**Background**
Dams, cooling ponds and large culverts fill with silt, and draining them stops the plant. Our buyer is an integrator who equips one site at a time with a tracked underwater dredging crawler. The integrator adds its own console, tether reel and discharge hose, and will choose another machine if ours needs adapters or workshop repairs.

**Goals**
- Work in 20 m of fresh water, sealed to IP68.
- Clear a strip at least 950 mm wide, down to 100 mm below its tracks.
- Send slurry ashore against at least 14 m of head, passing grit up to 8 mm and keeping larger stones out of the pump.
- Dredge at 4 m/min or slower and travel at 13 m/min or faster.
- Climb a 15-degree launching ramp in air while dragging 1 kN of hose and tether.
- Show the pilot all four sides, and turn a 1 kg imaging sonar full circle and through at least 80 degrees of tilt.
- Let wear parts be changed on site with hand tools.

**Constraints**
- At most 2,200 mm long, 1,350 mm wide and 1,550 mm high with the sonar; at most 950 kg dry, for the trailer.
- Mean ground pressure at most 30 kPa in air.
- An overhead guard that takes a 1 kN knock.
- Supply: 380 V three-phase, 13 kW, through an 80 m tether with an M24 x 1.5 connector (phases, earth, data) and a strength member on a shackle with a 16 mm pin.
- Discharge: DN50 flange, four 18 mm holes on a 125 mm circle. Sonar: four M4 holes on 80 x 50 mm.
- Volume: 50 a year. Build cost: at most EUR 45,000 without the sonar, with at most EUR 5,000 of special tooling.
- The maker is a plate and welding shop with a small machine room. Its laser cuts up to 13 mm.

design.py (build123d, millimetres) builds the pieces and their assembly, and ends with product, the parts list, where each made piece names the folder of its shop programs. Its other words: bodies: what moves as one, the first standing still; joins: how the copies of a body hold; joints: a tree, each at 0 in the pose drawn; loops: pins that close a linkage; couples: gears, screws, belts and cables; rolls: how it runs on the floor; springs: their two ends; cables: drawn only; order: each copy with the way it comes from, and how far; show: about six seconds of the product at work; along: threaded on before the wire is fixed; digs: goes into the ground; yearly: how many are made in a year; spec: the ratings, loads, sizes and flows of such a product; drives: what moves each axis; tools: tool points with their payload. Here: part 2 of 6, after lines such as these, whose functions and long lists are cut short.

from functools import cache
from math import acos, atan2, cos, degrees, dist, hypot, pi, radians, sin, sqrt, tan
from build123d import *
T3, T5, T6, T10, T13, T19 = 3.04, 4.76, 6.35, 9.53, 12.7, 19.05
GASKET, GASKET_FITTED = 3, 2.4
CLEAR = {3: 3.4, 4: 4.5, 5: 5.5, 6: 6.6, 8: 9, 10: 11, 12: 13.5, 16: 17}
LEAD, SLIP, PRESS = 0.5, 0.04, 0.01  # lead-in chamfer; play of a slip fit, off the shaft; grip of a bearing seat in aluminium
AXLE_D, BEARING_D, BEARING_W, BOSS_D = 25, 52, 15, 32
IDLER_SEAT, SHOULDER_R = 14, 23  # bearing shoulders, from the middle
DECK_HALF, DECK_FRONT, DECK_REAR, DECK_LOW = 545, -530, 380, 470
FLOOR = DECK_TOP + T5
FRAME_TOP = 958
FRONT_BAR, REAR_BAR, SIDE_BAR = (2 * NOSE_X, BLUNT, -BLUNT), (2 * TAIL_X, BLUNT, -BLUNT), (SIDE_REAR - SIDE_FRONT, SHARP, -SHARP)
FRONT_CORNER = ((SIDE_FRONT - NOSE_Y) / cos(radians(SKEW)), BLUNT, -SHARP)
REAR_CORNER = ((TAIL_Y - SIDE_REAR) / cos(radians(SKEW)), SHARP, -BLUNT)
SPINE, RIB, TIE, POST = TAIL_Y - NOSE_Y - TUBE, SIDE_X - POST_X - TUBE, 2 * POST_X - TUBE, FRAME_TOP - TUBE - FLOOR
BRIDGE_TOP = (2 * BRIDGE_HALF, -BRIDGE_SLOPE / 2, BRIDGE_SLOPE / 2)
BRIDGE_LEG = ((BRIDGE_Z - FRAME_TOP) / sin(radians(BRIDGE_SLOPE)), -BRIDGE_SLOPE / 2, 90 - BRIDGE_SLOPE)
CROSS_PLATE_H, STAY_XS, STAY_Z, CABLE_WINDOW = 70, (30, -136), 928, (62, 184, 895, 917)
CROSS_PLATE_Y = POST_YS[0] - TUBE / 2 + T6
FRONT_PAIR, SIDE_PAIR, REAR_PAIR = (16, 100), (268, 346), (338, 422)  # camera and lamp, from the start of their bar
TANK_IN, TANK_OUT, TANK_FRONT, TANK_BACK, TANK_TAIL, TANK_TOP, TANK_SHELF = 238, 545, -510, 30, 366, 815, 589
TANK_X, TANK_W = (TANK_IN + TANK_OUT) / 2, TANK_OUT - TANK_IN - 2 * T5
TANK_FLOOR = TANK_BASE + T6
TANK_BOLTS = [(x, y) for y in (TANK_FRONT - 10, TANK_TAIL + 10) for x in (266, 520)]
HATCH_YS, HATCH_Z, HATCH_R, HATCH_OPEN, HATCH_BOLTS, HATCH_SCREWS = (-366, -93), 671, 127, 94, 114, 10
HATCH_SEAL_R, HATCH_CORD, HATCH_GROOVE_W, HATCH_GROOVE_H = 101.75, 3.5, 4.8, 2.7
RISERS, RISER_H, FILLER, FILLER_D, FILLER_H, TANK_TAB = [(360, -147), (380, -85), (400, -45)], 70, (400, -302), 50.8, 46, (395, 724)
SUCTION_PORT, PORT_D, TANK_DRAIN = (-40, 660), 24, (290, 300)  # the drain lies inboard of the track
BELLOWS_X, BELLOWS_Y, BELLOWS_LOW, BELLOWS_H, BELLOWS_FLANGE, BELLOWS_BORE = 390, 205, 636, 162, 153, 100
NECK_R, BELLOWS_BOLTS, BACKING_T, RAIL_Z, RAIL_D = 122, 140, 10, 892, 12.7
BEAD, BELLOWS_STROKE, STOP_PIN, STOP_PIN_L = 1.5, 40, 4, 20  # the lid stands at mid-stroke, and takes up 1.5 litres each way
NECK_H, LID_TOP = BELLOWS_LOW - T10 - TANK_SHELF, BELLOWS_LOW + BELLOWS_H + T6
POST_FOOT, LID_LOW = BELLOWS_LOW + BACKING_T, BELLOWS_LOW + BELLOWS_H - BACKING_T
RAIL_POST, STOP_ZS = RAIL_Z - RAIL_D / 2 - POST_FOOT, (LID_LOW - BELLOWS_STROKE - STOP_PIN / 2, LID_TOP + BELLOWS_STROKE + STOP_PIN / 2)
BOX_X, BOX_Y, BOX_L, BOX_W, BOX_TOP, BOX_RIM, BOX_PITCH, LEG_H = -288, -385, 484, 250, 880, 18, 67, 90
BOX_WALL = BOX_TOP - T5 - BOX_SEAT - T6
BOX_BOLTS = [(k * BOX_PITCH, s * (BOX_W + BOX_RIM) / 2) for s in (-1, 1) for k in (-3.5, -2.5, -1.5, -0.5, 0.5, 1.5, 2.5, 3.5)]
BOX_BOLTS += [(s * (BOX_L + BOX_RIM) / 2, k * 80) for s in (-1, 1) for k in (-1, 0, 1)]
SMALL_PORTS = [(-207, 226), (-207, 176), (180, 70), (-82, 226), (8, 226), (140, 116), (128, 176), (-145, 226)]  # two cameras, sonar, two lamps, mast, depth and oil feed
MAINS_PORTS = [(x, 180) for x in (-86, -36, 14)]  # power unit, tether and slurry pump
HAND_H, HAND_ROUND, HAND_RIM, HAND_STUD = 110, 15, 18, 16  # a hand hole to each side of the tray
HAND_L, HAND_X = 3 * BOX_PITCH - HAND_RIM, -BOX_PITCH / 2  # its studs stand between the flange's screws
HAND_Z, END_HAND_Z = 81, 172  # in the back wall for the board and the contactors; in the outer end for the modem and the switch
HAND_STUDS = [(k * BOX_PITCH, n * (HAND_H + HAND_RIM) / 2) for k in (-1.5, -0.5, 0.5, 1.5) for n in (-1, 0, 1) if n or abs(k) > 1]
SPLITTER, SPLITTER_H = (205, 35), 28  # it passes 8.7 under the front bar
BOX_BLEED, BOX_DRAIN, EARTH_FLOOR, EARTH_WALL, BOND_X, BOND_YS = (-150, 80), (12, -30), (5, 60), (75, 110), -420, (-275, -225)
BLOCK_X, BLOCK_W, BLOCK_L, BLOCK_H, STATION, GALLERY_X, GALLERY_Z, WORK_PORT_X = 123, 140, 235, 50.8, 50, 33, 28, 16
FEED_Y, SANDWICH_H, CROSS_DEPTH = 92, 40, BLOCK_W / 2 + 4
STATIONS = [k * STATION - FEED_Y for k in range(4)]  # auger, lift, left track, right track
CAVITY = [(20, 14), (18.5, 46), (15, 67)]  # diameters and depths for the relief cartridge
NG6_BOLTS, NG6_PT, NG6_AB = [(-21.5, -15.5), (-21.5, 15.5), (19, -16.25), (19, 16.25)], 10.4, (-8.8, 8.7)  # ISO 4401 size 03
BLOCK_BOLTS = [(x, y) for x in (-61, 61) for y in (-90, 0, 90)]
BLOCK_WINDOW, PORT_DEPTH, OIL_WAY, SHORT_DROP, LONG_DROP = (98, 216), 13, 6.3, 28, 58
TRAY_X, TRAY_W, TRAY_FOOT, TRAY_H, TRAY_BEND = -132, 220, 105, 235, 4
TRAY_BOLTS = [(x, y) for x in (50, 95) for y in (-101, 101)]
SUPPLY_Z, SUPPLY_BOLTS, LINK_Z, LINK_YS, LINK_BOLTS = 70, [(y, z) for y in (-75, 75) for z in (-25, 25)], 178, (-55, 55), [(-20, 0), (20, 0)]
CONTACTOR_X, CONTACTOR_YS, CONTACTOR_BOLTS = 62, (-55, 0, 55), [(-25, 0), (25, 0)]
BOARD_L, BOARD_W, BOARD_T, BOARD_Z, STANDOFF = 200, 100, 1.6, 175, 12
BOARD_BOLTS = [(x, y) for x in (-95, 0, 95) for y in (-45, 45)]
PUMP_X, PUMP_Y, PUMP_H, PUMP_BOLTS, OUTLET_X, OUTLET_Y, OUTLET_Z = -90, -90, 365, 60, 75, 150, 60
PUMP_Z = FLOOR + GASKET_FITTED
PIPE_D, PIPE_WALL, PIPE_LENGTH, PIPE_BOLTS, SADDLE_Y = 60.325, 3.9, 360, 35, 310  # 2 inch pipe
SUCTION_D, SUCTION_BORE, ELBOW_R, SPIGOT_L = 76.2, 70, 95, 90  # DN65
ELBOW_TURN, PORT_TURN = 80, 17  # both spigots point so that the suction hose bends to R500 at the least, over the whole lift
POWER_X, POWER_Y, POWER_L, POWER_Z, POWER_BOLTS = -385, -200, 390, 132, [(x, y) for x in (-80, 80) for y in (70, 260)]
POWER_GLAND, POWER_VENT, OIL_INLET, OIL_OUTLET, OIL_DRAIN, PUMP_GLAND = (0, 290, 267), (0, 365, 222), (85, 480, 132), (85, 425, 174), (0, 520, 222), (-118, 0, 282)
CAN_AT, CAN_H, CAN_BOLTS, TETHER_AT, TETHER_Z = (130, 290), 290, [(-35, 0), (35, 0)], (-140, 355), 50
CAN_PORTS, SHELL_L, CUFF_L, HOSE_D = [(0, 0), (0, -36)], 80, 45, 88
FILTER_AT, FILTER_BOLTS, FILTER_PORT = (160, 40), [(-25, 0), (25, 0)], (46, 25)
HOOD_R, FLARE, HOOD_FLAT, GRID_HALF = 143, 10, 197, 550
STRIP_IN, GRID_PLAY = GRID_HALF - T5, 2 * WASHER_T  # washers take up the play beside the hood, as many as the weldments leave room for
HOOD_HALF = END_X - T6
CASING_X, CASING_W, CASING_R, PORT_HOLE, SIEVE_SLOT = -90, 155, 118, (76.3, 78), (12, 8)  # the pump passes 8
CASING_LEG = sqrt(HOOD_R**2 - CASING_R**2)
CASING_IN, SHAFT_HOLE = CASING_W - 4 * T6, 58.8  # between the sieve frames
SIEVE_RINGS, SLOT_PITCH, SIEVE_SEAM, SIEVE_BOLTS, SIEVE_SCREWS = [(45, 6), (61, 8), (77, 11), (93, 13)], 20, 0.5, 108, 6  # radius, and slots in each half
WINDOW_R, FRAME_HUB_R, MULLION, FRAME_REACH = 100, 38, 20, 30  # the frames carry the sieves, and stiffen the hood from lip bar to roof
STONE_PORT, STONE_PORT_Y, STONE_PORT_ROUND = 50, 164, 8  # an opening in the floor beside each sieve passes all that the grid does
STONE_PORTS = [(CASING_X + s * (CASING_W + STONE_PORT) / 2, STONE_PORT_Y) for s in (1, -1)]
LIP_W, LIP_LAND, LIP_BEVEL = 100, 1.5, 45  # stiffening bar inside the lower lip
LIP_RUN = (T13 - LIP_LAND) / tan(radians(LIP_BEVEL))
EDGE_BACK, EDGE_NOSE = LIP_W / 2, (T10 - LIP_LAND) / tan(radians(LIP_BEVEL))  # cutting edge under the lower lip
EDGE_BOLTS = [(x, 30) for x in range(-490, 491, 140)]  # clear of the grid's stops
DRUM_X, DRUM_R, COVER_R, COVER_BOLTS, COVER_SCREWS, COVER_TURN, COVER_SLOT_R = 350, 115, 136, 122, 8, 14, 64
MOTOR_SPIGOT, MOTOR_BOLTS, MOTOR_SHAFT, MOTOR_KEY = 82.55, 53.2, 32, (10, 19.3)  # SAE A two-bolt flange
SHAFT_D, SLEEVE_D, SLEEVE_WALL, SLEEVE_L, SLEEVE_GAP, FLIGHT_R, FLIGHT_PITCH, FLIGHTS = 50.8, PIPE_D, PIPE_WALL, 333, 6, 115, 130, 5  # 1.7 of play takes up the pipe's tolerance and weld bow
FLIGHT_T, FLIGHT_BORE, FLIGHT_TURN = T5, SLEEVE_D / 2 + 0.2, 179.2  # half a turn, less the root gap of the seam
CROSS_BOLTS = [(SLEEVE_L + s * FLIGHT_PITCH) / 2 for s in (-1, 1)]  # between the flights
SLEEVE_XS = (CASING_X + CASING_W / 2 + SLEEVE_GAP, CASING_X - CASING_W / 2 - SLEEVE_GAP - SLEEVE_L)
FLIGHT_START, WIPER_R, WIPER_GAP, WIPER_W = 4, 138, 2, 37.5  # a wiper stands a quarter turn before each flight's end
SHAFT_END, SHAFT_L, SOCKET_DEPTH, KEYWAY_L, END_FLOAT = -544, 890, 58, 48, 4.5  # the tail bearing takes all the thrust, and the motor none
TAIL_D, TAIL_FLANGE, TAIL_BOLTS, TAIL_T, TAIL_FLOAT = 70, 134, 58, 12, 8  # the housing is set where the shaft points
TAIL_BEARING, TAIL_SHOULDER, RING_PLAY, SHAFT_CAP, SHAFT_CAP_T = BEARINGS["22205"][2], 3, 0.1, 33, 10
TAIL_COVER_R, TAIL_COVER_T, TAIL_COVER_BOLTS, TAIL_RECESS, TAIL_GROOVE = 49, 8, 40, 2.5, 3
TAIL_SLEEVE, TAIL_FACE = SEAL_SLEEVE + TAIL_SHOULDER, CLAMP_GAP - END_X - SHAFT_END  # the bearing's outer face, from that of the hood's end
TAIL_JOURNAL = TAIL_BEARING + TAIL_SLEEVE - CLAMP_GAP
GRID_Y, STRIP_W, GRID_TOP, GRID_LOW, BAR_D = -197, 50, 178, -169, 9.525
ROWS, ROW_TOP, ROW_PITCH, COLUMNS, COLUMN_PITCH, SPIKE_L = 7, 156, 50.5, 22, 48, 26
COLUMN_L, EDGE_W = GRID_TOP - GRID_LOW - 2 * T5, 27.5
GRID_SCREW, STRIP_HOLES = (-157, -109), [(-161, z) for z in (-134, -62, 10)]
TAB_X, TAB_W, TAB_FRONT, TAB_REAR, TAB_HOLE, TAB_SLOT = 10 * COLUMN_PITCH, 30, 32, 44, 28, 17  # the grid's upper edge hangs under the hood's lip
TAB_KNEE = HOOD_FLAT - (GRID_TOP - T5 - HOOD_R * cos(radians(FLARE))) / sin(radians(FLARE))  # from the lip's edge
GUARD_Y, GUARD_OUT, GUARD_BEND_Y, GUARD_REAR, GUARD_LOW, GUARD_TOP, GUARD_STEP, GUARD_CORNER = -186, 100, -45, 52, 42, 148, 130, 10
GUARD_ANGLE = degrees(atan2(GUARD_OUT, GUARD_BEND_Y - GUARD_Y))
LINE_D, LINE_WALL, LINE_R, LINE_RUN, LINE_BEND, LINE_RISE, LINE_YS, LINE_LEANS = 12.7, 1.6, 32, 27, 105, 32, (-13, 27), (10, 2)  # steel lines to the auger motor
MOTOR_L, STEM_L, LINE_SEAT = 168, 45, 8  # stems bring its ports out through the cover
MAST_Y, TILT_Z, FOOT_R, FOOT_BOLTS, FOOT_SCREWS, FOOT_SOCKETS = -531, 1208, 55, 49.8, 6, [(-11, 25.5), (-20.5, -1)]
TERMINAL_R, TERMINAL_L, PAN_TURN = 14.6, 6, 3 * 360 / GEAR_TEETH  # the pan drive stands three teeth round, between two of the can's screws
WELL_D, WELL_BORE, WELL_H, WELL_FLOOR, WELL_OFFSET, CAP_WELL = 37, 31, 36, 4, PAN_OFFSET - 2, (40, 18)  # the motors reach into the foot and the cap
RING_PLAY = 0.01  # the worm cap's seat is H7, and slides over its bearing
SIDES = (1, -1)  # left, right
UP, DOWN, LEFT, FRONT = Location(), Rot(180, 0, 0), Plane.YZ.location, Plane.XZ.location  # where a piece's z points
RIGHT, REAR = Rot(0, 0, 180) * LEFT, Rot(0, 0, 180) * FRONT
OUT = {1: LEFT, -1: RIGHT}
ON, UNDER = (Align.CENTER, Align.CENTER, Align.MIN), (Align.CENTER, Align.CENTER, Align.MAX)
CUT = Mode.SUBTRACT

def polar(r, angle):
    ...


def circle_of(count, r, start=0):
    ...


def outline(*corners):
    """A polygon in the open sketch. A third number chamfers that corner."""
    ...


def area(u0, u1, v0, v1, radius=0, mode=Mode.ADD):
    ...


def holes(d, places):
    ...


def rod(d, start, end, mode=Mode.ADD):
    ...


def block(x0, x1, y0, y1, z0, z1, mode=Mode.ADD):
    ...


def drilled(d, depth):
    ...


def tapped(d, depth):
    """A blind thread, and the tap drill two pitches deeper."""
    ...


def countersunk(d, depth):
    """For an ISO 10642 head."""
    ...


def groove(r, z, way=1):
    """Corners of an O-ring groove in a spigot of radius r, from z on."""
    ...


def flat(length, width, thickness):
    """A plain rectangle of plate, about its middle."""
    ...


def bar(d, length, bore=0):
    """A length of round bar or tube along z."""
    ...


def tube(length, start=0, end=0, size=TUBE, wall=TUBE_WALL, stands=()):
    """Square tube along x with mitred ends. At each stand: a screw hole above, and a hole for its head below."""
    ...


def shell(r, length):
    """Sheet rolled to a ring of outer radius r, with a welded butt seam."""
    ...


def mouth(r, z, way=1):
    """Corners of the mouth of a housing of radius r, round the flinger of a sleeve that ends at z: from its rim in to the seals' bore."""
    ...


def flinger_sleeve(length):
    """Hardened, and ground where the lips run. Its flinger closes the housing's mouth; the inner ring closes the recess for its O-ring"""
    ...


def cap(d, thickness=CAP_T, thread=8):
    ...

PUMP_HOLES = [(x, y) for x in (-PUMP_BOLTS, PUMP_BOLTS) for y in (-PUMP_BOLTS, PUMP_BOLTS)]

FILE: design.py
@cache
def make_side_bar():
    return tube(*SIDE_BAR, stands=SIDE_PAIR)


@cache
def make_front_corner():
    return tube(*FRONT_CORNER)


@cache
def make_rear_corner():
    return tube(*REAR_CORNER)


@cache
def make_spine():
    return tube(SPINE)


@cache
def make_rib():
    return tube(RIB)


@cache
def make_tie():
    return tube(TIE)


@cache
def make_bridge_top():
    return tube(*BRIDGE_TOP)


@cache
def make_bridge_leg():
    return tube(*BRIDGE_LEG)


@cache
def make_cross_plate():
    with BuildPart() as part:
        with BuildSketch():
            area(-TIE / 2, TIE / 2, FRAME_TOP - CROSS_PLATE_H, FRAME_TOP)
            holes(CLEAR[10], [(x, STAY_Z) for x in STAY_XS])
            area(*CABLE_WINDOW, 6, CUT)
        extrude(amount=T6)
    return part.part


WELL = polar(WELL_OFFSET, PAN_TURN)


@cache
def make_mast_plate():
    """Its window passes the foot's two sockets and its well"""
    ends = [Vector(p) for p in (*FOOT_SOCKETS, WELL)]
    with BuildPart() as part:
        with BuildSketch():
            RectangleRounded(2 * FOOT_R + 6, 2 * FOOT_R + 2, 10)
            for a, b in zip(ends, ends[1:] + ends[:1]):
                SlotCenterPoint((a + b) / 2, a, 30, mode=CUT)
            holes(WELL_D + 4, [WELL])
            holes(4, circle_of(FOOT_SCREWS, FOOT_BOLTS))
        extrude(amount=T6)
    return part.part


# ---------------------------------------------------------------- oil tank
def tank_side():
    outline((TANK_FRONT, TANK_FLOOR), (TANK_TAIL, TANK_FLOOR), (TANK_TAIL, TANK_SHELF), (TANK_BACK, TANK_SHELF), (TANK_BACK, TANK_TOP), (TANK_FRONT, TANK_TOP))


@cache
def make_tank_outer_wall():
    with BuildPart() as part:
        with BuildSketch():
            tank_side()
            holes(2 * HATCH_OPEN, [(y, HATCH_Z) for y in HATCH_YS])
        extrude(amount=T5)
    return part.part


@cache
def make_tank_inner_wall():
    with BuildPart() as part:
        with BuildSketch():
            tank_side()
            holes(PORT_D, [SUCTION_PORT])
        extrude(amount=T5)
    return part.part


@cache
def make_tank_base():
    with BuildPart() as part:
        with BuildSketch():
            area(TANK_IN, TANK_OUT + 6, DECK_FRONT, TANK_TAIL + 24, 2)
            holes(CLEAR[8], TANK_BOLTS)
            holes(18, [TANK_DRAIN])
        extrude(amount=T6)
    return part.part


@cache
def make_tank_front():
    return flat(TANK_W, TANK_TOP - T5 - TANK_FLOOR, T5)


@cache
def make_tank_back():
    return flat(TANK_W, TANK_TOP - TANK_SHELF, T5)


@cache
def make_tank_tail():
    return flat(TANK_W, TANK_SHELF - T5 - TANK_FLOOR, T5)


@cache
def make_tank_top():
    with BuildPart() as part:
        with BuildSketch():
            area(TANK_IN + T5, TANK_OUT - T5, TANK_FRONT, TANK_BACK)
            holes(18, RISERS)
            holes(PORT_D + 6, [FILLER])
        extrude(amount=T5)
    return part.part


@cache
def make_tank_shelf():
    with BuildPart() as part:
        with BuildSketch():
            area(TANK_IN + T5, TANK_OUT - T5, TANK_BACK, TANK_TAIL)
            holes(2 * BELLOWS_BORE, [(BELLOWS_X, BELLOWS_Y)])
        extrude(amount=T5)
    return part.part


@cache
def make_tank_tab():
    with BuildPart() as part:
        with BuildSketch() as plan:
            area(-14, 14, -30, 0)
            fillet(plan.vertices().group_by(Axis.Y)[0], 10)
        extrude(amount=T6)
    return part.part


@cache
def make_filler_neck():
    """Stands wholly above the tank's top, so that filling leaves no air under it."""
    return bar(FILLER_D, FILLER_H, PORT_D)


@cache
def make_hatch_ring():
    """Seal-welded round its bore and its rim; the tank's wall stays whole behind its threads."""
    with BuildPart() as part:
        with BuildSketch():
            Circle(HATCH_R)
            holes(2 * HATCH_OPEN, [(0, 0)])
            holes(8, circle_of(HATCH_SCREWS, HATCH_BOLTS, 90))
        extrude(amount=T13)
    return part.part


@cache
def make_hatch():
    with BuildPart() as part:
        with BuildSketch():
            Circle(HATCH_R)
            holes(CLEAR[8], circle_of(HATCH_SCREWS, HATCH_BOLTS, 90))
        extrude(amount=T10)
        with BuildSketch():
            Circle(HATCH_SEAL_R + HATCH_CORD / 2)
            Circle(HATCH_SEAL_R + HATCH_CORD / 2 - HATCH_GROOVE_W, mode=CUT)
        extrude(amount=HATCH_GROOVE_H, mode=CUT)
    return part.part


@cache
def make_nipple(thread=18, flats=24, length=32, bore=11, stud=14):
    with BuildPart() as part:
        with BuildSketch():
            RegularPolygon(flats / 2, 6, major_radius=False)
        extrude(amount=12)
        rod(thread, -stud, 0)
        rod(flats - 2, 12, length)
        Hole(bore / 2)
    return part.part


@cache
def make_filler_cap():
    with BuildPart() as part:
        rod(PORT_D, -17, 0)
        rod(60, 0, 14)
        chamfer(part.edges().sort_by(Axis.Z)[-1], 2)
    return part.part


@cache
def make_strainer():
    """Screws on the suction nipple, inside the tank."""
    with BuildPart() as part:
        rod(34, 0, 16)
        rod(64, 16, 140)
        rod(PORT_D, 0, 130, CUT)
    return part.part


@cache
def make_neck():
    return shell(NECK_R, NECK_H)


ROD_HOLES = circle_of(4, BELLOWS_BOLTS, 45)
FLANGE_HOLES = circle_of(4, BELLOWS_BOLTS, 15) + circle_of(4, BELLOWS_BOLTS, 75)


def bellows_plate(thickness, bore, rod_hole=CLEAR[8]):
    with BuildPart() as part:
        with BuildSketch():
            Circle(BELLOWS_FLANGE)
            holes(bore, [(0, 0)])
            holes(rod_hole, ROD_HOLES)
            holes(CLEAR[8], FLANGE_HOLES)
        extrude(amount=thickness)
    return part.part


@cache
def make_neck_flange():
    return bellows_plate(T10, 2 * BELLOWS_BORE)


@cache
def make_bellows_lid():
    """The thread in its middle bleeds the air from under it"""
    return bellows_plate(T6, 8, RAIL_D + 1.3)


@cache
def make_lower_backing():
    return bellows_plate(BACKING_T, 2 * (BELLOWS_BORE + 6))


@cache
def make_upper_backing():
    return bellows_plate(BACKING_T, 2 * (BELLOWS_BORE + 6), RAIL_D + 1.3)


@cache
def make_bellows():
    """Its ends stand proud of the backing flanges, and are squeezed to seal."""
    waves, top = 4, BELLOWS_H - BACKING_T
    step = (top - BACKING_T) / waves
    with BuildPart() as part:
        with BuildSketch(Plane.XZ):
            with BuildLine():
                for r in (BELLOWS_BORE, BELLOWS_BORE + 6):
                    Line((r, -BEAD), (r, BACKING_T))
                    Line((r, top), (r, BELLOWS_H + BEAD))
                    for z in (BACKING_T + k * step for k in range(waves)):
                        ThreePointArc((r, z), (r + 15, z + step / 2), (r, z + step))
                for z in (-BEAD, BELLOWS_H + BEAD):
                    Line((BELLOWS_BORE, z), (BELLOWS_BORE + 6, z))
            make_face()
        revolve(axis=Axis.Z)
    return part.part


@cache
def make_rail_post():
    """The lid slides on these, between two cross pins."""
    with BuildPart() as part:
        rod(RAIL_D, 0, RAIL_POST)
        with Locations(DOWN):
            tapped(8, 14)
        with Locations(*[Pos(0, 0, z - POST_FOOT) * FRONT for z in STOP_ZS]):
            Hole(STOP_PIN / 2)
    return part.part


@cache
def make_rail():
    with BuildPart() as part:
        Torus(BELLOWS_BOLTS, RAIL_D / 2)
    return part.part


# ---------------------------------------------------------------- valve box
@cache
def make_box_base():
    with BuildPart() as part:
        with BuildSketch():
            RectangleRounded(BOX_L + 2 * BOX_RIM, BOX_W + 2 * BOX_RIM, 8)
            holes(6, BOX_BOLTS)
            holes(8, [BOX_DRAIN])
            with Locations((BLOCK_X, 0)):
                RectangleRounded(*BLOCK_WINDOW, 6, mode=CUT)
                holes(CLEAR[6], BLOCK_BOLTS)
        extrude(amount=T10)
        with Locations(*[(TRAY_X + x, y, T10) for x, y in TRAY_BOLTS]):
            tapped(4, 6.2)
    return part.part


def box_rim(thickness):
    with BuildPart() as part:
        with BuildSketch():
            RectangleRounded(BOX_L + 2 * BOX_RIM, BOX_W + 2 * BOX_RIM, 8)
            Rectangle(BOX_L - 2 * T5, BOX_W - 2 * T5, mode=CUT)
            holes(CLEAR[6], BOX_BOLTS)
        extrude(amount=thickness)
    return part.part


@cache
def make_box_flange():
    return box_rim(T6)


@cache
def make_box_gasket():
    return box_rim(GASKET)


@cache
def make_box_front():
    return flat(BOX_L, BOX_WALL, T5)


@cache
def make_box_back():
    with BuildPart() as part:
        with BuildSketch():
            area(-BOX_L / 2, BOX_L / 2, 0, BOX_WALL)
            holes(16, SMALL_PORTS)
            holes(PORT_D, MAINS_PORTS)
            with Locations((HAND_X, HAND_Z)):
                RectangleRounded(HAND_L, HAND_H, HAND_ROUND, mode=CUT)
        extrude(amount=T5)
    return part.part


def hand_plate(thickness, window):
    with BuildPart() as part:
        with BuildSketch():
            RectangleRounded(HAND_L + 2 * HAND_RIM, HAND_H + 2 * HAND_RIM, 8)
            if window:
                RectangleRounded(HAND_L, HAND_H, HAND_ROUND, mode=CUT)
            holes(CLEAR[6], HAND_STUDS)
        extrude(amount=thickness)
    return part.part


@cache
def make_hand_hole_cover():
    return hand_plate(T5, window=False)


@cache
def make_hand_hole_gasket():
    return hand_plate(GASKET, window=True)


@cache
def make_box_end():
    return flat(BOX_W - 2 * T5, BOX_WALL, T5)


@cache
def make_box_outer_end():
    with BuildPart() as part:
        with BuildSketch():
            area(T5 - BOX_W / 2, BOX_W / 2 - T5, 0, BOX_WALL)
            with Locations((0, END_HAND_Z)):
                RectangleRounded(HAND_L, HAND_H, HAND_ROUND, mode=CUT)
        extrude(amount=T5)
    return part.part


@cache
def make_box_top():
    with BuildPart() as part:
        with BuildSketch():
            Rectangle(BOX_L, BOX_W)
            holes(16, [SPLITTER, BOX_BLEED])
        extrude(amount=T5)
    return part.part


@cache
def make_box_leg():
    with BuildPart() as part:
        with BuildSketch(Plane.XZ):
            outline((0, 0), (15, 0, LEAD), (15, LEG_H, LEAD), (0, LEG_H))
        revolve(axis=Axis.Z)
        with Locations(DOWN):
            tapped(8, 16)
    return part.part


WORK_PORTS = [p for s in SIDES for p in (*[(s * WORK_PORT_X, y) for y in STATIONS], (s * GALLERY_X, FEED_Y))]
CROSS_WAYS = [Pos(s * BLOCK_W / 2, y + s * NG6_PT, GALLERY_Z) * OUT[s] for s in SIDES for y in STATIONS]
RELIEF_WAY, GAUGE_WAY = (Pos(s * BLOCK_W / 2, FEED_Y, GALLERY_Z) * OUT[s] for s in SIDES)
GALLERY_ENDS = [Pos(x * GALLERY_X, s * BLOCK_L / 2, GALLERY_Z) * way for x in SIDES for s, way in ((1, REAR), (-1, FRONT))]
VALVE_BOLTS = [(x, y + at) for at in STATIONS for x, y in NG6_BOLTS]


@cache
def make_manifold():
    """Four ISO 4401 size 03 faces. Pressure runs along the -x gallery and the return along the +x one, with the relief cartridge between them.
    All hose ports are M18 x 1.5, underneath."""
    with BuildPart() as part:
        Box(BLOCK_W, BLOCK_L, BLOCK_H, align=ON)
        with Locations(*GALLERY_ENDS):
            drilled(10.5, BLOCK_L / 2 + 1)
            drilled(12, 11.2)
        with Locations(*CROSS_WAYS, GAUGE_WAY):
            drilled(7, CROSS_DEPTH)
            drilled(8, 10)
        with Locations(RELIEF_WAY):
            for d, depth in CAVITY:
                drilled(d, depth)
        with Locations(*[(0, y + s * NG6_PT, BLOCK_H) for y in STATIONS for s in SIDES]):
            drilled(OIL_WAY, BLOCK_H - GALLERY_Z)
        with Locations(*[(x, y, BLOCK_H) for y in STATIONS for x in NG6_AB]):
            drilled(OIL_WAY, BLOCK_H - PORT_DEPTH)
        with Locations(*[(x, y, BLOCK_H) for x, y in VALVE_BOLTS]):
            tapped(5, 10)
        with Locations(*[Pos(x, y) * DOWN for x, y in WORK_PORTS]):
            tapped(18, PORT_DEPTH)
        with Locations(*[Pos(s * GALLERY_X, FEED_Y) * DOWN for s in SIDES]):
            drilled(9, GALLERY_Z)
        with Locations(*[Pos(x, y) * DOWN for x, y in BLOCK_BOLTS]):
            tapped(6, 12)
    return part.part


@cache
def make_manifold_gasket():
    with BuildPart() as part:
        with BuildSketch():
            Rectangle(BLOCK_W, BLOCK_L)
            RectangleRounded(*BLOCK_WINDOW, 6, mode=CUT)
            holes(CLEAR[6], BLOCK_BOLTS)
        extrude(amount=GASKET)
    return part.part


@cache
def make_valve():
    with BuildPart() as part:
        block(-35, 35, -23, 23, 0, 50)
        with Locations(Pos(0, 0, 26) * LEFT):
            rod(45, -98, 98)
        with Locations((-68, 0), (68, 0)):
            block(-14, 14, -14, 14, 40, 76)
        with Locations(*NG6_BOLTS):
            rod(CLEAR[5], 0, 22, CUT)
            rod(9.5, 22, 50, CUT)
    return part.part


@cache
def make_sandwich_valve():
    """As a compensator it holds 8 bar across the valve above it, so that the flow follows the command and not the load.
    As the auger's jam valve it spills from either hose to the other at 110 bar."""
    with BuildPart() as part:
        block(-42, 42, -23, 23, 0, SANDWICH_H)
        with Locations(Pos(0, 0, SANDWICH_H / 2) * LEFT):
            rod(24, -50, 50)
        with Locations(*NG6_BOLTS):
            Hole(CLEAR[5] / 2)
    return part.part


@cache
def make_relief_valve():
    """Pressure stands on its nose, and it spills round its waist to the return."""
    (thread, thread_l), (_, waist_l), (nose, nose_l) = CAVITY
    with BuildPart() as part:
        with BuildSketch():
            RegularPolygon(12, 6, major_radius=False)
        extrude(amount=12)
        rod(18, 12, 34)
        rod(thread, 3 - thread_l, 0)
        rod(12, -waist_l, 0)
        rod(nose - SLIP, 6 - nose_l, -waist_l)
    return part.part


@cache
def make_banjo(drop):
    with BuildPart() as part:
        rod(18, 0, 12)
        with BuildSketch():
            RegularPolygon(11, 6, major_radius=False, rotation=30)
        extrude(amount=-drop - 12)
        with Locations(Pos(0, 0, -drop) * LEFT):
            rod(18, 0, 34)
            rod(9.5, 0, 34, CUT)
        rod(9.5, -drop, 12, CUT)
    return part.part

@cache
def make_splitter():
    """A ribbed moulding that leads the front and left cameras' and lamps' cables into the top of the box."""
    with BuildPart() as part:
        block(-20, 20, -52, 48, 0, SPLITTER_H - 3)
        with Locations(*[(0, y) for y in range(-14, 45, 9)]):
            block(-23, 23, -2, 2, 0, SPLITTER_H)
        rod(16, -13, 0)
    return part.part


@cache
def make_tray():
    with BuildPart() as part:
        with BuildSketch(Plane.XZ) as section:
            outline((0, 0), (TRAY_FOOT, 0), (TRAY_FOOT, T3), (T3, T3), (T3, TRAY_H), (0, TRAY_H))
            fillet(section.vertices().sort_by_distance((T3, T3))[0], TRAY_BEND)
            fillet(section.vertices().sort_by_distance((0, 0))[0], TRAY_BEND + T3)
        extrude(amount=TRAY_W / 2, both=True)
        with Locations(*[(x, y, T3) for x, y in TRAY_BOLTS]):
            drilled(CLEAR[4], T3)
        with Locations(*UNIT_SCREWS):
            countersunk(4, T3)
        with Locations(*[Pos(T3, y, BOARD_Z + z) * LEFT for y, z in BOARD_BOLTS]):
            drilled(4.2, T3)
    return part.part


UNIT_SCREWS = [Pos(T3, y, SUPPLY_Z + z) * LEFT for y, z in SUPPLY_BOLTS] + [Pos(T3, at + y, LINK_Z) * LEFT for at in LINK_YS for y, _ in LINK_BOLTS]
UNIT_SCREWS += [Pos(CONTACTOR_X + x, at) * DOWN for at in CONTACTOR_YS for x, _ in CONTACTOR_BOLTS]


def unit(length, width, height, bolts, d=4, depth=9):
    """A bought box with tapped holes in its back."""
    with BuildPart() as part:
        Box(length, width, height, align=ON)
        fillet(part.edges().filter_by(Axis.Z), 3)
        with Locations(*[Pos(*p) * DOWN for p in bolts]):
            drilled(d, depth)
    return part.part


@cache
def make_controller_board():
    with BuildPart() as part:
        with BuildSketch():
            Rectangle(BOARD_L, BOARD_W)
            holes(3.2, BOARD_BOLTS)
        extrude(amount=BOARD_T)
    return part.part


# ---------------------------------------------------------------- pumps
PIPE_HOLES = [(x, y) for x in (-PIPE_BOLTS, PIPE_BOLTS) for y in (-PIPE_BOLTS, PIPE_BOLTS)]


@cache
def make_slurry_pump():
    with BuildPart() as part:
        with BuildSketch(Plane.XZ):
            outline((0, 0), (100, 0), (100, 22), (122, 22, 12), (122, 98, 12), (72, 98), (72, 140), (92, 140, 6), (92, 340, 12), (45, 340), (45, PUMP_H, 4), (0, PUMP_H))
        revolve(axis=Axis.Z)
        with Locations(Pos(OUTLET_X, 0, OUTLET_Z) * REAR):
            rod(68, 0, OUTLET_Y)
            block(-48, 48, -48, 48, OUTLET_Y - 16, OUTLET_Y)
            rod(52, 0, OUTLET_Y, CUT)
            with Locations(*PIPE_HOLES):
                rod(8, OUTLET_Y - 16, OUTLET_Y, CUT)
        with Locations(Pos(0, 0, PUMP_GLAND[2]) * RIGHT):
            rod(28, 0, -PUMP_GLAND[0])
        rod(208, 32, 88, CUT)
        rod(SUCTION_BORE, 0, 32, CUT)
        rod(24.1, 88, 200, CUT)
        with Locations(*[Pos(*p) * DOWN for p in PUMP_HOLES], Pos(0, 0, PUMP_H)):
            drilled(10, 17)
    return part.part


@cache
def make_impeller():
    with BuildPart() as part:
        rod(130, 79, 87.9)
        rod(24, 60, 199.9)
        with PolarLocations(42, 5), Locations(Rot(0, 0, 50)):
            block(-27, 27, -3, 3, 42, 80)
    return part.part


@cache
def make_pump_gasket():
    with BuildPart() as part:
        with BuildSketch():
            Circle(100)
            holes(SUCTION_BORE, [(0, 0)])
            holes(CLEAR[10], PUMP_HOLES)
        extrude(amount=GASKET)
    return part.part


def pipe_plate(thickness):
    with BuildPart() as part:
        with BuildSketch():
            RectangleRounded(96, 96, 10)
            holes(PIPE_D - 2 * PIPE_WALL, [(0, 0)])
            holes(CLEAR[8], PIPE_HOLES)
        extrude(amount=thickness)
    return part.part


@cache
def make_outlet_flange():
    return pipe_plate(T10)


@cache
def make_outlet_gasket():
    return pipe_plate(GASKET)


@cache
def make_discharge_pipe():
    return bar(PIPE_D, PIPE_LENGTH, PIPE_D - 2 * PIPE_WALL)


@cache
def make_discharge_flange():
    """DN50 PN25 to EN 1092-1: 165 across, raised face 102, four holes of 18 on 125."""
    bore = PIPE_D / 2 - PIPE_WALL
    with BuildPart() as part:
        with BuildSketch(Plane.XZ):
            outline((bore, 0, LEAD), (82.5, 0, 1), (82.5, 17, 1), (51, 17), (51, 20), (bore, 20, LEAD))
        revolve(axis=Axis.Z)
        with PolarLocations(62.5, 4, 45):
            Hole(9)
    return part.part


@cache
def make_pipe_saddle():
    low = FLOOR - PUMP_Z - OUTLET_Z
    with BuildPart() as part:
        with BuildSketch():
            area(-42, 42, low, -12)
            Circle(PIPE_D / 2, mode=CUT)
        extrude(amount=T13 / 2, both=True)
        with Locations(*[Pos(x, low) * FRONT for x in (-30, 30)]):
            tapped(8, 14)
    return part.part


STAY_REACH, STAY_RISE = PUMP_Y - CROSS_PLATE_Y, STAY_Z - PUMP_Z - PUMP_H


@cache
def make_pump_stay():
    """Steadies the top of the slurry pump from the cross plate"""
    with BuildPart() as part:
        with BuildSketch(Plane.YZ.offset(min(STAY_XS) - 22)) as section:
            outline((0, 0), (STAY_REACH + 22, 0), (STAY_REACH + 22, T5), (T5, T5), (T5, STAY_RISE + 18), (0, STAY_RISE + 18))
            fillet(section.vertices().sort_by_distance((T5, T5))[0], T6)
            fillet(section.vertices().sort_by_distance((0, 0))[0], T6 + T5)
        extrude(amount=max(STAY_XS) - min(STAY_XS) + 44)
        with Locations((PUMP_X, STAY_REACH, T5)):
            drilled(CLEAR[10], T5)
        with Locations(*[Pos(x, 0, STAY_RISE) * FRONT for x in STAY_XS]):
            drilled(CLEAR[10], T5)
    return part.part


@cache
def make_suction_elbow():
    with BuildPart() as part:
        with BuildSketch():
            Circle(SUCTION_D / 2)
            Circle(SUCTION_BORE / 2, mode=CUT)
        revolve(axis=Axis((0, -ELBOW_R, 0), (-1, 0, 0)), revolution_arc=ELBOW_TURN)
    return part.part


@cache
def make_hose_spigot():
    r = SUCTION_D / 2
    grooves = [p for z in (55, 67, 79) for p in ((r, z), (r - 1, z), (r - 1, z + 5), (r, z + 5))]
    with BuildPart() as part:
        with BuildSketch(Plane.XZ):
            outline((SUCTION_BORE / 2 - 1, 0, LEAD), (r, 0, LEAD), *grooves, (r, SPIGOT_L, 1.5), (SUCTION_BORE / 2 - 1, SPIGOT_L, LEAD))
        revolve(axis=Axis.Z)
    return part.part


@cache
def make_hose_end():
    """The suction hose where it lies on a spigot; the run between its two ends is among the cables"""
    return bar(HOSE_D, CUFF_L, SUCTION_D - 0.6)


@cache
def make_hose_clamp():
    r = HOSE_D / 2 - 0.8
    with BuildPart() as part:
        rod(2 * r + 2, -10, 10)
        with Locations(Pos(r + 7, 0) * FRONT):
            rod(13, -18, 18)
        Hole(r)
    return part.part


@cache
def make_power_unit():
    """The motor lies along y, with the oil pump on its rear end."""
    with BuildPart() as part:
        block(-62, 62, POWER_L, POWER_L + 160, POWER_Z - 65, POWER_Z + 65)
        fillet(part.edges().filter_by(Axis.Y), 18)
        with Locations(Pos(0, 0, POWER_Z) * REAR):
            rod(210, 0, POWER_L - 50)
            for y in (10, POWER_L - 72):
                rod(232, y, y + 16)
            rod(150, POWER_L - 50, POWER_L)
        for y in {y for _, y in POWER_BOLTS}:
            block(-98, 98, y - 22, y + 22, 0, 70)
        for (x, y, z), d in ((POWER_GLAND, 36), (POWER_VENT, 18), (OIL_DRAIN, 24)):
            with Locations((x, y)):
                rod(d, POWER_Z, z)
        for (x, y, z), d in ((OIL_INLET, 38), (OIL_OUTLET, 24)):
            with Locations(Pos(0, y, z) * LEFT):
                rod(d, 0, x)
        with Locations(*[Pos(*p) * DOWN for p in POWER_BOLTS]):
            drilled(10, 20)
    return part.part


@cache
def make_compensator():
    with BuildPart() as part:
        rod(110, 0, 250)
        for z in (0, 250):
            rod(126, z, z + 16)
        with Locations(*CAN_PORTS):
            rod(18, 266, CAN_H)
        with Locations(*[Pos(*p) * DOWN for p in CAN_BOLTS]):
            drilled(8, 15)
    return part.part


@cache
def make_pressure_filter():
    """Its head stands on the deck, with a port to each side along y; the bowl screws off upward."""
    reach, height = FILTER_PORT
    with BuildPart() as part:
        block(-38, 38, -38, 38, 0, 2 * height)
        fillet(part.edges().filter_by(Axis.Z), 10)
        with Locations(Pos(0, 0, height) * REAR):
            rod(28, -reach, reach)
        rod(68, 2 * height, 158)
        with BuildSketch(Plane.XY.offset(158)):
            RegularPolygon(12, 6, major_radius=False)
        extrude(amount=12)
        with Locations(*[Pos(*p) * DOWN for p in FILTER_BOLTS]):
            drilled(8, 15)
    return part.part


# ---------------------------------------------------------------- head
def hood_line(r):
    """The hood's section at radius r: round behind, and flared toward the mouth. Gives the two lips."""
    y, z = polar(r, 90 - FLARE)
    lip = Vector(y, z) + polar(HOOD_FLAT, 180 - FLARE)
    ThreePointArc((y, z), (r, 0), (y, -z))
    return [Line((y, s * z), (lip.X, s * lip.Y)) @ 1 for s in SIDES]


LOWER_LIP, UPPER_LIP = (Rot(s * FLARE, 0, 0) * Pos(0, -HOOD_FLAT, -s * HOOD_R) for s in SIDES)  # on the inner face, at the edge


@cache
def make_hood():
    with BuildPart() as part:
        with BuildSketch(Plane.YZ):
            with BuildLine():
                for inner, outer in zip(hood_line(HOOD_R), hood_line(HOOD_R + T3)):
                    Line(inner, outer)
            make_face()
        extrude(amount=HOOD_HALF, both=True)
        for y in (HOOD_R - 12, HOOD_R + 12):  # the suction port is cut in the flat, so its wall is radial
            with BuildSketch(Plane(Rot(PORT_TURN, 0, 0) * Pos(CASING_X, y) * REAR)):
                Ellipse(PORT_HOLE[0] / 2, y * tan(PORT_HOLE[1] / (2 * HOOD_R + T3)))
        loft(ruled=True, mode=CUT)
        with BuildSketch(Plane(UPPER_LIP)), Locations(*[(s * TAB_X, TAB_KNEE + TAB_HOLE) for s in SIDES]):
            SlotOverall(TAB_SLOT, CLEAR[8])
        extrude(amount=T3, mode=CUT)
        with BuildSketch(Plane(LOWER_LIP)), Locations(*STONE_PORTS):
            RectangleRounded(STONE_PORT, STONE_PORT, STONE_PORT_ROUND)
        extrude(amount=-T3, mode=CUT)
        with BuildSketch(Plane(LOWER_LIP)), Locations(*EDGE_BOLTS):
            Circle(CLEAR[8] / 2)
        extrude(amount=-T3, mode=CUT)
    return part.part


@cache
def make_lip_bar():
    """Takes the lift's down force on a single stone."""
    with BuildPart() as part:
        with BuildSketch(Plane.YZ):
            outline((0, 0), (LIP_W, 0), (LIP_W, T13), (LIP_RUN, T13), (0, LIP_LAND))
        extrude(amount=HOOD_HALF, both=True)
        with Locations(*EDGE_BOLTS):
            Hole(4)
    return part.part


@cache
def make_cutting_edge():
    """Wears in place of the lip, and is changed from below; z = 0 is the underside of the hood, whose seams are ground flush there"""
    with BuildPart() as part:
        with BuildSketch(Plane.YZ):
            outline((0, 0), (-EDGE_NOSE, LIP_LAND - T10), (-EDGE_NOSE, -T10), (EDGE_BACK, -T10), (EDGE_BACK, 0))
        extrude(amount=HOOD_HALF, both=True)
        with Locations(*[Pos(*p, -T10) * DOWN for p in EDGE_BOLTS]):
            countersunk(8, T10)
    return part.part


def hood_end(bore, bolts=()):
    with BuildPart() as part:
        with BuildSketch():
            with BuildLine():
                Line(*hood_line(HOOD_R + T3))
            make_face()
            holes(bore, [(0, 0)])
            holes(CLEAR[8], [GRID_SCREW])
            if bolts:
                holes(CLEAR[6], bolts)
        extrude(amount=T6 / 2, both=True)
    return part.part


@cache
def make_motor_end():
    return hood_end(2 * (DRUM_R - T3))


@cache
def make_tail_end():
    return hood_end(TAIL_D + 2 * TAIL_FLOAT, circle_of(4, TAIL_BOLTS, 45))


@cache
def make_drum():
    return shell(DRUM_R, HOOD_HALF - DRUM_X - T13)


@cache
def make_drum_end():
    with BuildPart() as part:
        with BuildSketch():
            Circle(DRUM_R)
            holes(MOTOR_SPIGOT + 0.25, [(0, 0)])
            holes(12, circle_of(2, MOTOR_BOLTS))
        extrude(amount=T13)
    return part.part


@cache
def make_cover_ring():
    with BuildPart() as part:
        with BuildSketch():
            Circle(COVER_R + 2)
            holes(2 * (DRUM_R - T3), [(0, 0)])
            holes(6, circle_of(COVER_SCREWS, COVER_BOLTS, COVER_TURN))
        extrude(amount=T13)
    return part.part


@cache
def make_end_cover():
    with BuildPart() as part:
        with BuildSketch():
            Circle(COVER_R)
            holes(32, [(0, 0)])
            holes(CLEAR[6], circle_of(COVER_SCREWS, COVER_BOLTS, COVER_TURN))
            with PolarLocations(COVER_SLOT_R, 4):
                SlotOverall(82, 38, rotation=90, mode=CUT)
        extrude(amount=T6)
    return part.part


@cache
def make_casing_band():
    with BuildPart() as part:
        with BuildSketch(Plane.YZ):
            for r, mode in ((CASING_R, Mode.ADD), (CASING_R - T3, CUT)):
                with BuildLine():
                    Polyline((0, r), (CASING_LEG, r), (CASING_LEG, -r), (0, -r))
                    ThreePointArc((0, -r), (-r, 0), (0, r))
                make_face(mode=mode)
        extrude(amount=CASING_IN / 2, both=True)
    return part.part


def on_lip(lip, y, z=0):
    """A point of the hood's section, so far in from a lip's edge."""
    point = (lip * Pos(0, y, z)).position
    return point.Y, point.Z


@cache
def make_sieve_frame():
    """A bulkhead across the hood, with a window behind each half of the sieve"""
    floor = [on_lip(LOWER_LIP, y, z) for y, z in ((LIP_W / 2, T13), (LIP_W, T13), (LIP_W, 0), (HOOD_FLAT, 0))]
    roof = [on_lip(UPPER_LIP, y) for y in (HOOD_FLAT, HOOD_FLAT - FRAME_REACH)]
    brow = polar(CASING_R, 90 + FLARE)
    with BuildSketch() as windows:
        Circle(WINDOW_R)
        Circle(FRAME_HUB_R, mode=CUT)
        Rectangle(MULLION, 3 * WINDOW_R, mode=CUT)
        fillet(windows.vertices().filter_by_position(Axis.X, -MULLION, MULLION), 2)
    with BuildPart() as part:
        with BuildSketch():
            with BuildLine():
                Polyline((-CASING_R, 0), *floor)
                ThreePointArc(floor[-1], (HOOD_R, 0), roof[0])
                Polyline(*roof, brow)
                ThreePointArc(brow, polar(CASING_R, 135), (-CASING_R, 0))
            make_face()
            add(windows.sketch, mode=CUT)
            holes(SHAFT_HOLE, [(0, 0)])
            holes(6, circle_of(SIEVE_SCREWS, SIEVE_BOLTS))
        extrude(amount=T6 / 2, both=True)
    return part.part


SIEVE_HOLES = [polar(SIEVE_BOLTS, k * 360 / SIEVE_SCREWS) for k in (-1, 0, 1)]


@cache
def make_sieve():
    """Half of one side of the only strainer in the intake. It comes off with the shaft in place, to be changed or to clean the casing out."""
    slots = [Rot(0, 0, degrees((k - (count - 1) / 2) * SLOT_PITCH / r)) * Pos(r, 0) for r, count in SIEVE_RINGS for k in range(count)]
    with BuildPart() as part:
        with BuildSketch():
            Circle(CASING_R)
            area(-2 * CASING_R, SIEVE_SEAM / 2, -2 * CASING_R, 2 * CASING_R, mode=CUT)
            holes(SHAFT_HOLE, [(0, 0)])
            with Locations(*slots):
                SlotOverall(*SIEVE_SLOT, rotation=90, mode=CUT)
        extrude(amount=T6)
        with Locations(*[(x, y, T6) for x, y in SIEVE_HOLES]):
            countersunk(6, T6)
    return part.part


@cache
def make_grid_stop():
    """Stands on the lip bar, and takes the push of the grid."""
    foot = [(LOWER_LIP * Pos(0, y, z)).position for y, z in ((1, LIP_LAND + tan(radians(LIP_BEVEL))), (LIP_RUN, T13), (LIP_W / 2, T13))]
    top = GRID_LOW + 5 * T5
    with BuildPart() as part:
        with BuildSketch():
            outline(*[(p.Y, p.Z) for p in foot], (foot[-1].Y, top), (foot[0].Y, top))
        extrude(amount=T6 / 2, both=True)
    return part.part


STAY_H = HOOD_R / cos(radians(FLARE)) - CASING_R - T5 * tan(radians(FLARE))


@cache
def make_casing_stay():
    return flat(CASING_IN, STAY_H, T5)


def helicoid(r0, r1, hand, turn=FLIGHT_TURN, under=None, over=None):
    """A screw surface about z, FLIGHT_T thick square to itself. under or over gives instead the block that lies against it on that side."""
    radii = [r0 + (r1 - r0) * k / 4 for k in range(5)]
    half = [FLIGHT_T / 2 * hypot(1, FLIGHT_PITCH / (2 * pi * r)) for r in radii]
    low = [(r, -under if under else h if over else -h) for r, h in zip(radii, half)]
    high = [(r, over if over else -h if under else h) for r, h in zip(radii, half)]
    with BuildPart() as part:
        with BuildSketch(Plane.XZ):
            with BuildLine():
                Spline(low)
                Spline(high)
                Line(low[0], high[0])
                Line(low[-1], high[-1])
            make_face()
        sweep(path=Edge.make_helix(FLIGHT_PITCH, FLIGHT_PITCH * turn / 360, r1, lefthand=hand < 0), is_frenet=True)
    return part.part


@cache
def make_left_flight():
    return helicoid(FLIGHT_BORE, FLIGHT_R, 1)


@cache
def make_right_flight():
    return helicoid(FLIGHT_BORE, FLIGHT_R, -1)


@cache
def make_auger_sleeve():
    with BuildPart() as part:
        add(bar(SLEEVE_D, SLEEVE_L, SLEEVE_D - 2 * SLEEVE_WALL))
        with Locations(*[Pos(0, 0, z) * LEFT for z in CROSS_BOLTS]):
            Hole(10.2 / 2)
    return part.part


@cache
def make_wiper():
    """Closes the wedge between flight and sieve, clears the slots, and carries stones round to the opening in the floor"""
    return flat(WIPER_R - SLEEVE_D / 2, WIPER_W, T13)


@cache
def make_auger_shaft():
    """A journal with an M12 thread at the tail; a keyed socket for the motor's shaft at the other end"""
    r, bore = SHAFT_D / 2, MOTOR_SHAFT / 2
    with BuildPart() as part:
        with BuildSketch(Plane.XZ):
            outline((0, 0), (AXLE_D / 2, 0, 1), (AXLE_D / 2, TAIL_JOURNAL), (r, TAIL_JOURNAL, 1), (r, SHAFT_L, 1),
                    (bore, SHAFT_L, 1), (bore, SHAFT_L - SOCKET_DEPTH), (0, SHAFT_L - SOCKET_DEPTH))
        revolve(axis=Axis.Z)
        with Locations(DOWN):
            tapped(12, 24)
        block(0, MOTOR_KEY[1], -MOTOR_KEY[0] / 2, MOTOR_KEY[0] / 2, SHAFT_L - KEYWAY_L, SHAFT_L, CUT)
        with Locations(*[Pos(0, 0, x + z - SHAFT_END) * LEFT for x in SLEEVE_XS for z in CROSS_BOLTS]):
            Hole(10.2 / 2)
    return part.part


@cache
def make_tail_sleeve():
    return flinger_sleeve(TAIL_SLEEVE)


@cache
def make_shaft_cap():
    """Clamps the inner ring and the sleeve against the shaft's shoulder"""
    return cap(SHAFT_CAP, SHAFT_CAP_T, 12)


@cache
def make_tail_housing():
    """Screwed on from outside; z = 0 is the outer face of the hood's end. The outer ring lies between its shoulder and the cover"""
    bore, seat = BEARING_D / 2, TAIL_FACE - TAIL_BEARING
    with BuildPart() as part:
        with BuildSketch(Plane.XZ):
            outline((bore, TAIL_T, 1), (TAIL_FLANGE / 2, TAIL_T, 1), (TAIL_FLANGE / 2, 0, LEAD), (TAIL_D / 2, 0), *mouth(TAIL_D / 2, seat - TAIL_SLEEVE, -1),
                    (bore, seat - TAIL_SHOULDER), (SHOULDER_R, seat - TAIL_SHOULDER), (SHOULDER_R, seat), (bore, seat))
        revolve(axis=Axis.Z)
        with Locations(*circle_of(4, TAIL_BOLTS, 45)):
            Hole(CLEAR[6] / 2)
        with Locations(*circle_of(4, TAIL_COVER_BOLTS)):
            Hole(3)
    return part.part


@cache
def make_tail_cover():
    """z = 0 on the housing's face; the grease nipple stands in its middle"""
    r, end, recess = (BEARING_D - SLIP) / 2, TAIL_FACE + RING_PLAY - TAIL_T, SHOULDER_R - 1
    with BuildPart() as part:
        with BuildSketch(Plane.XZ):
            outline((0, TAIL_COVER_T), (TAIL_COVER_R, TAIL_COVER_T, 1), (TAIL_COVER_R, 0), (r, 0), *groove(r, -TAIL_GROOVE, -1), (r, end, LEAD), (recess, end, LEAD), (recess, TAIL_RECESS), (0, TAIL_RECESS))
        revolve(axis=Axis.Z)
        with Locations(*[(x, y, TAIL_COVER_T) for x, y in circle_of(4, TAIL_COVER_BOLTS)]):
            countersunk(6, TAIL_COVER_T)
        Hole(3)
    return part.part


@cache
def make_auger_motor():
    """z = 0 is its flange; the body lies toward +z, and both ports open to the rear."""
    with BuildPart() as part:
        with BuildSketch():
            SlotCenterToCenter(2 * MOTOR_BOLTS, 30)
            Circle(50)
            holes(CLEAR[12], circle_of(2, MOTOR_BOLTS))
        extrude(amount=13)
        rod(MOTOR_SPIGOT, -6, 0)
        with BuildSketch(Plane.XY.offset(13)):
            RectangleRounded(84, 92, 22)
        extrude(amount=MOTOR_L - 13)
        with PolarLocations(32, 6, 30):
            rod(14, MOTOR_L, MOTOR_L + 7)
        rod(22, MOTOR_L, MOTOR_L + 29)
        rod(5, MOTOR_L + 24, MOTOR_L + 29, CUT)
        block(LINE_YS[0] - 15, LINE_YS[1] + 15, 30, COVER_SLOT_R + 15, MOTOR_L - 38, MOTOR_L)
        with Locations(*[(y, COVER_SLOT_R, MOTOR_L) for y in LINE_YS]):
            drilled(18, 15)
        rod(MOTOR_SHAFT + 0.1, -6, 29.9, CUT)
        rod(40.1, 29.9, 60, CUT)
    return part.part


@cache
def make_port_stem():
    with BuildPart() as part:
        with BuildSketch():
            RegularPolygon(12, 6, major_radius=False)
        extrude(amount=10)
        rod(18, -12, 0)
        rod(20, 10, STEM_L)
        rod(LINE_D, STEM_L - LINE_SEAT, STEM_L, CUT)
        Hole(LINE_D / 2 - LINE_WALL)
    return part.part


@cache
def make_union_nut():
    """With its cutting ring; z = 0 is the end of the stem."""
    with BuildPart() as part:
        with BuildSketch(Plane.XY.offset(-9)):
            RegularPolygon(12, 6, major_radius=False)
        extrude(amount=17)
        rod(20, -9, 2, CUT)
        Hole(LINE_D / 2)
    return part.part


@cache
def make_motor_shaft():
    tip = SHAFT_END + SHAFT_L - SOCKET_DEPTH - DRUM_X - T13 + END_FLOAT
    with BuildPart() as part:
        rod(MOTOR_SHAFT - SLIP, tip, 30)
        rod(40, 30, 59.9)  # its journal in the motor
        block(0, MOTOR_KEY[1] - 0.3, -MOTOR_KEY[0] / 2 + 0.02, MOTOR_KEY[0] / 2 - 0.02, tip + 12, tip + 50)
    return part.part


LINE_END = Pos(LINE_RUN, 0, LINE_R) * Rot(0, -LINE_BEND, 0) * Pos(LINE_RISE, 0, -LINE_R) * LEFT


@cache
def make_motor_line():
    with BuildPart() as part:
        with BuildLine(Plane.XZ) as path:
            FilletPolyline((0, 0), (LINE_RUN + LINE_R * tan(radians(LINE_BEND / 2)), 0), LINE_END.position, radius=LINE_R)
        with BuildSketch(Plane.YZ):
            Circle(LINE_D / 2)
            Circle(LINE_D / 2 - LINE_WALL, mode=CUT)
        sweep(path=path.wire())
    return part.part


@cache
def make_ferrule():
    with BuildPart() as part:
        rod(22, -16, 22)
        rod(LINE_D, -16, 0, CUT)
        Hole(4.75)
    return part.part


# ---------------------------------------------------------------- grid and hose guard
@cache
def make_grid_strip():
    with BuildPart() as part:
        with BuildSketch():
            area(GRID_Y, GRID_Y + STRIP_W, GRID_LOW, GRID_TOP, 2)
            holes(14, STRIP_HOLES)
            holes(CLEAR[8], [GRID_SCREW])
        extrude(amount=T5 / 2, both=True)
    return part.part


@cache
def make_grid_edge():
    return flat(2 * STRIP_IN, EDGE_W, T5)


@cache
def make_grid_tab():
    """Its origin is the outer corner of the fold: the front leg lies under the grid's edge, and the rear one under the hood's lip."""
    nose, inward, knee = Vector(*polar(TAB_FRONT, 180 + FLARE)), Vector(*polar(T5, FLARE - 90)), (T5 * tan(radians(FLARE / 2)), -T5)
    with BuildPart() as part:
        with BuildSketch(Plane.YZ) as section:
            outline(tuple(nose)[:2], tuple(nose + inward)[:2], knee, (TAB_REAR, -T5), (TAB_REAR, 0), (0, 0))
            fillet(section.vertices().sort_by_distance(knee)[0], T6)
            fillet(section.vertices().sort_by_distance((0, 0))[0], T6 + T5)
        extrude(amount=TAB_W / 2, both=True)
        with Locations((0, TAB_HOLE)):
            drilled(CLEAR[8], T5)
    return part.part


@cache
def make_grid_row():
    return bar(BAR_D, 2 * STRIP_IN)


@cache
def make_grid_column():
    return bar(BAR_D, COLUMN_L)


@cache
def make_spike():
    return bar(BAR_D, SPIKE_L)


GUARD_SLANT = hypot(GUARD_OUT, GUARD_BEND_Y - GUARD_Y) - T5 / tan(radians(GUARD_ANGLE))
GUARD_SETBACK = (T6 + T5) * tan(radians(GUARD_ANGLE / 2))


@cache
def make_hose_guard():
    """Its origin is the outer corner of the bend: a slanted deflector ahead, and a lower wing behind."""
    nose = Vector(*polar(GUARD_SLANT, -90 - GUARD_ANGLE))
    inward = Vector(*polar(T5, 180 - GUARD_ANGLE))
    knee, tail = (-T5, T5 * tan(radians(GUARD_ANGLE / 2))), GUARD_REAR - GUARD_BEND_Y
    with BuildPart() as part:
        with BuildSketch() as plan:
            outline((nose.X, nose.Y), (0, 0), (0, tail), (-T5, tail), knee, tuple(nose + inward)[:2])
            fillet(plan.vertices().sort_by_distance(knee)[0], T6)
            fillet(plan.vertices().sort_by_distance((0, 0))[0], T6 + T5)
        extrude(amount=GUARD_TOP - GUARD_LOW)
        block(-2 * T5, T5, GUARD_SETBACK, tail, GUARD_STEP - GUARD_LOW, GUARD_TOP, CUT)
        fillet(part.edges().filter_by(Axis.X).group_by(Axis.Y)[-1], GUARD_CORNER)
    return part.part


@cache
def make_guard_roof():
    with BuildPart() as part:
        with BuildSketch():
            outline((0, GUARD_Y), (GUARD_OUT, GUARD_BEND_Y), (GUARD_OUT, -12), (0, -12))
        extrude(amount=T5)
    return part.part


@cache
def make_guard_floor():
    return flat(GUARD_OUT - 16, GUARD_REAR - GUARD_CORNER - GUARD_BEND_Y, T5)
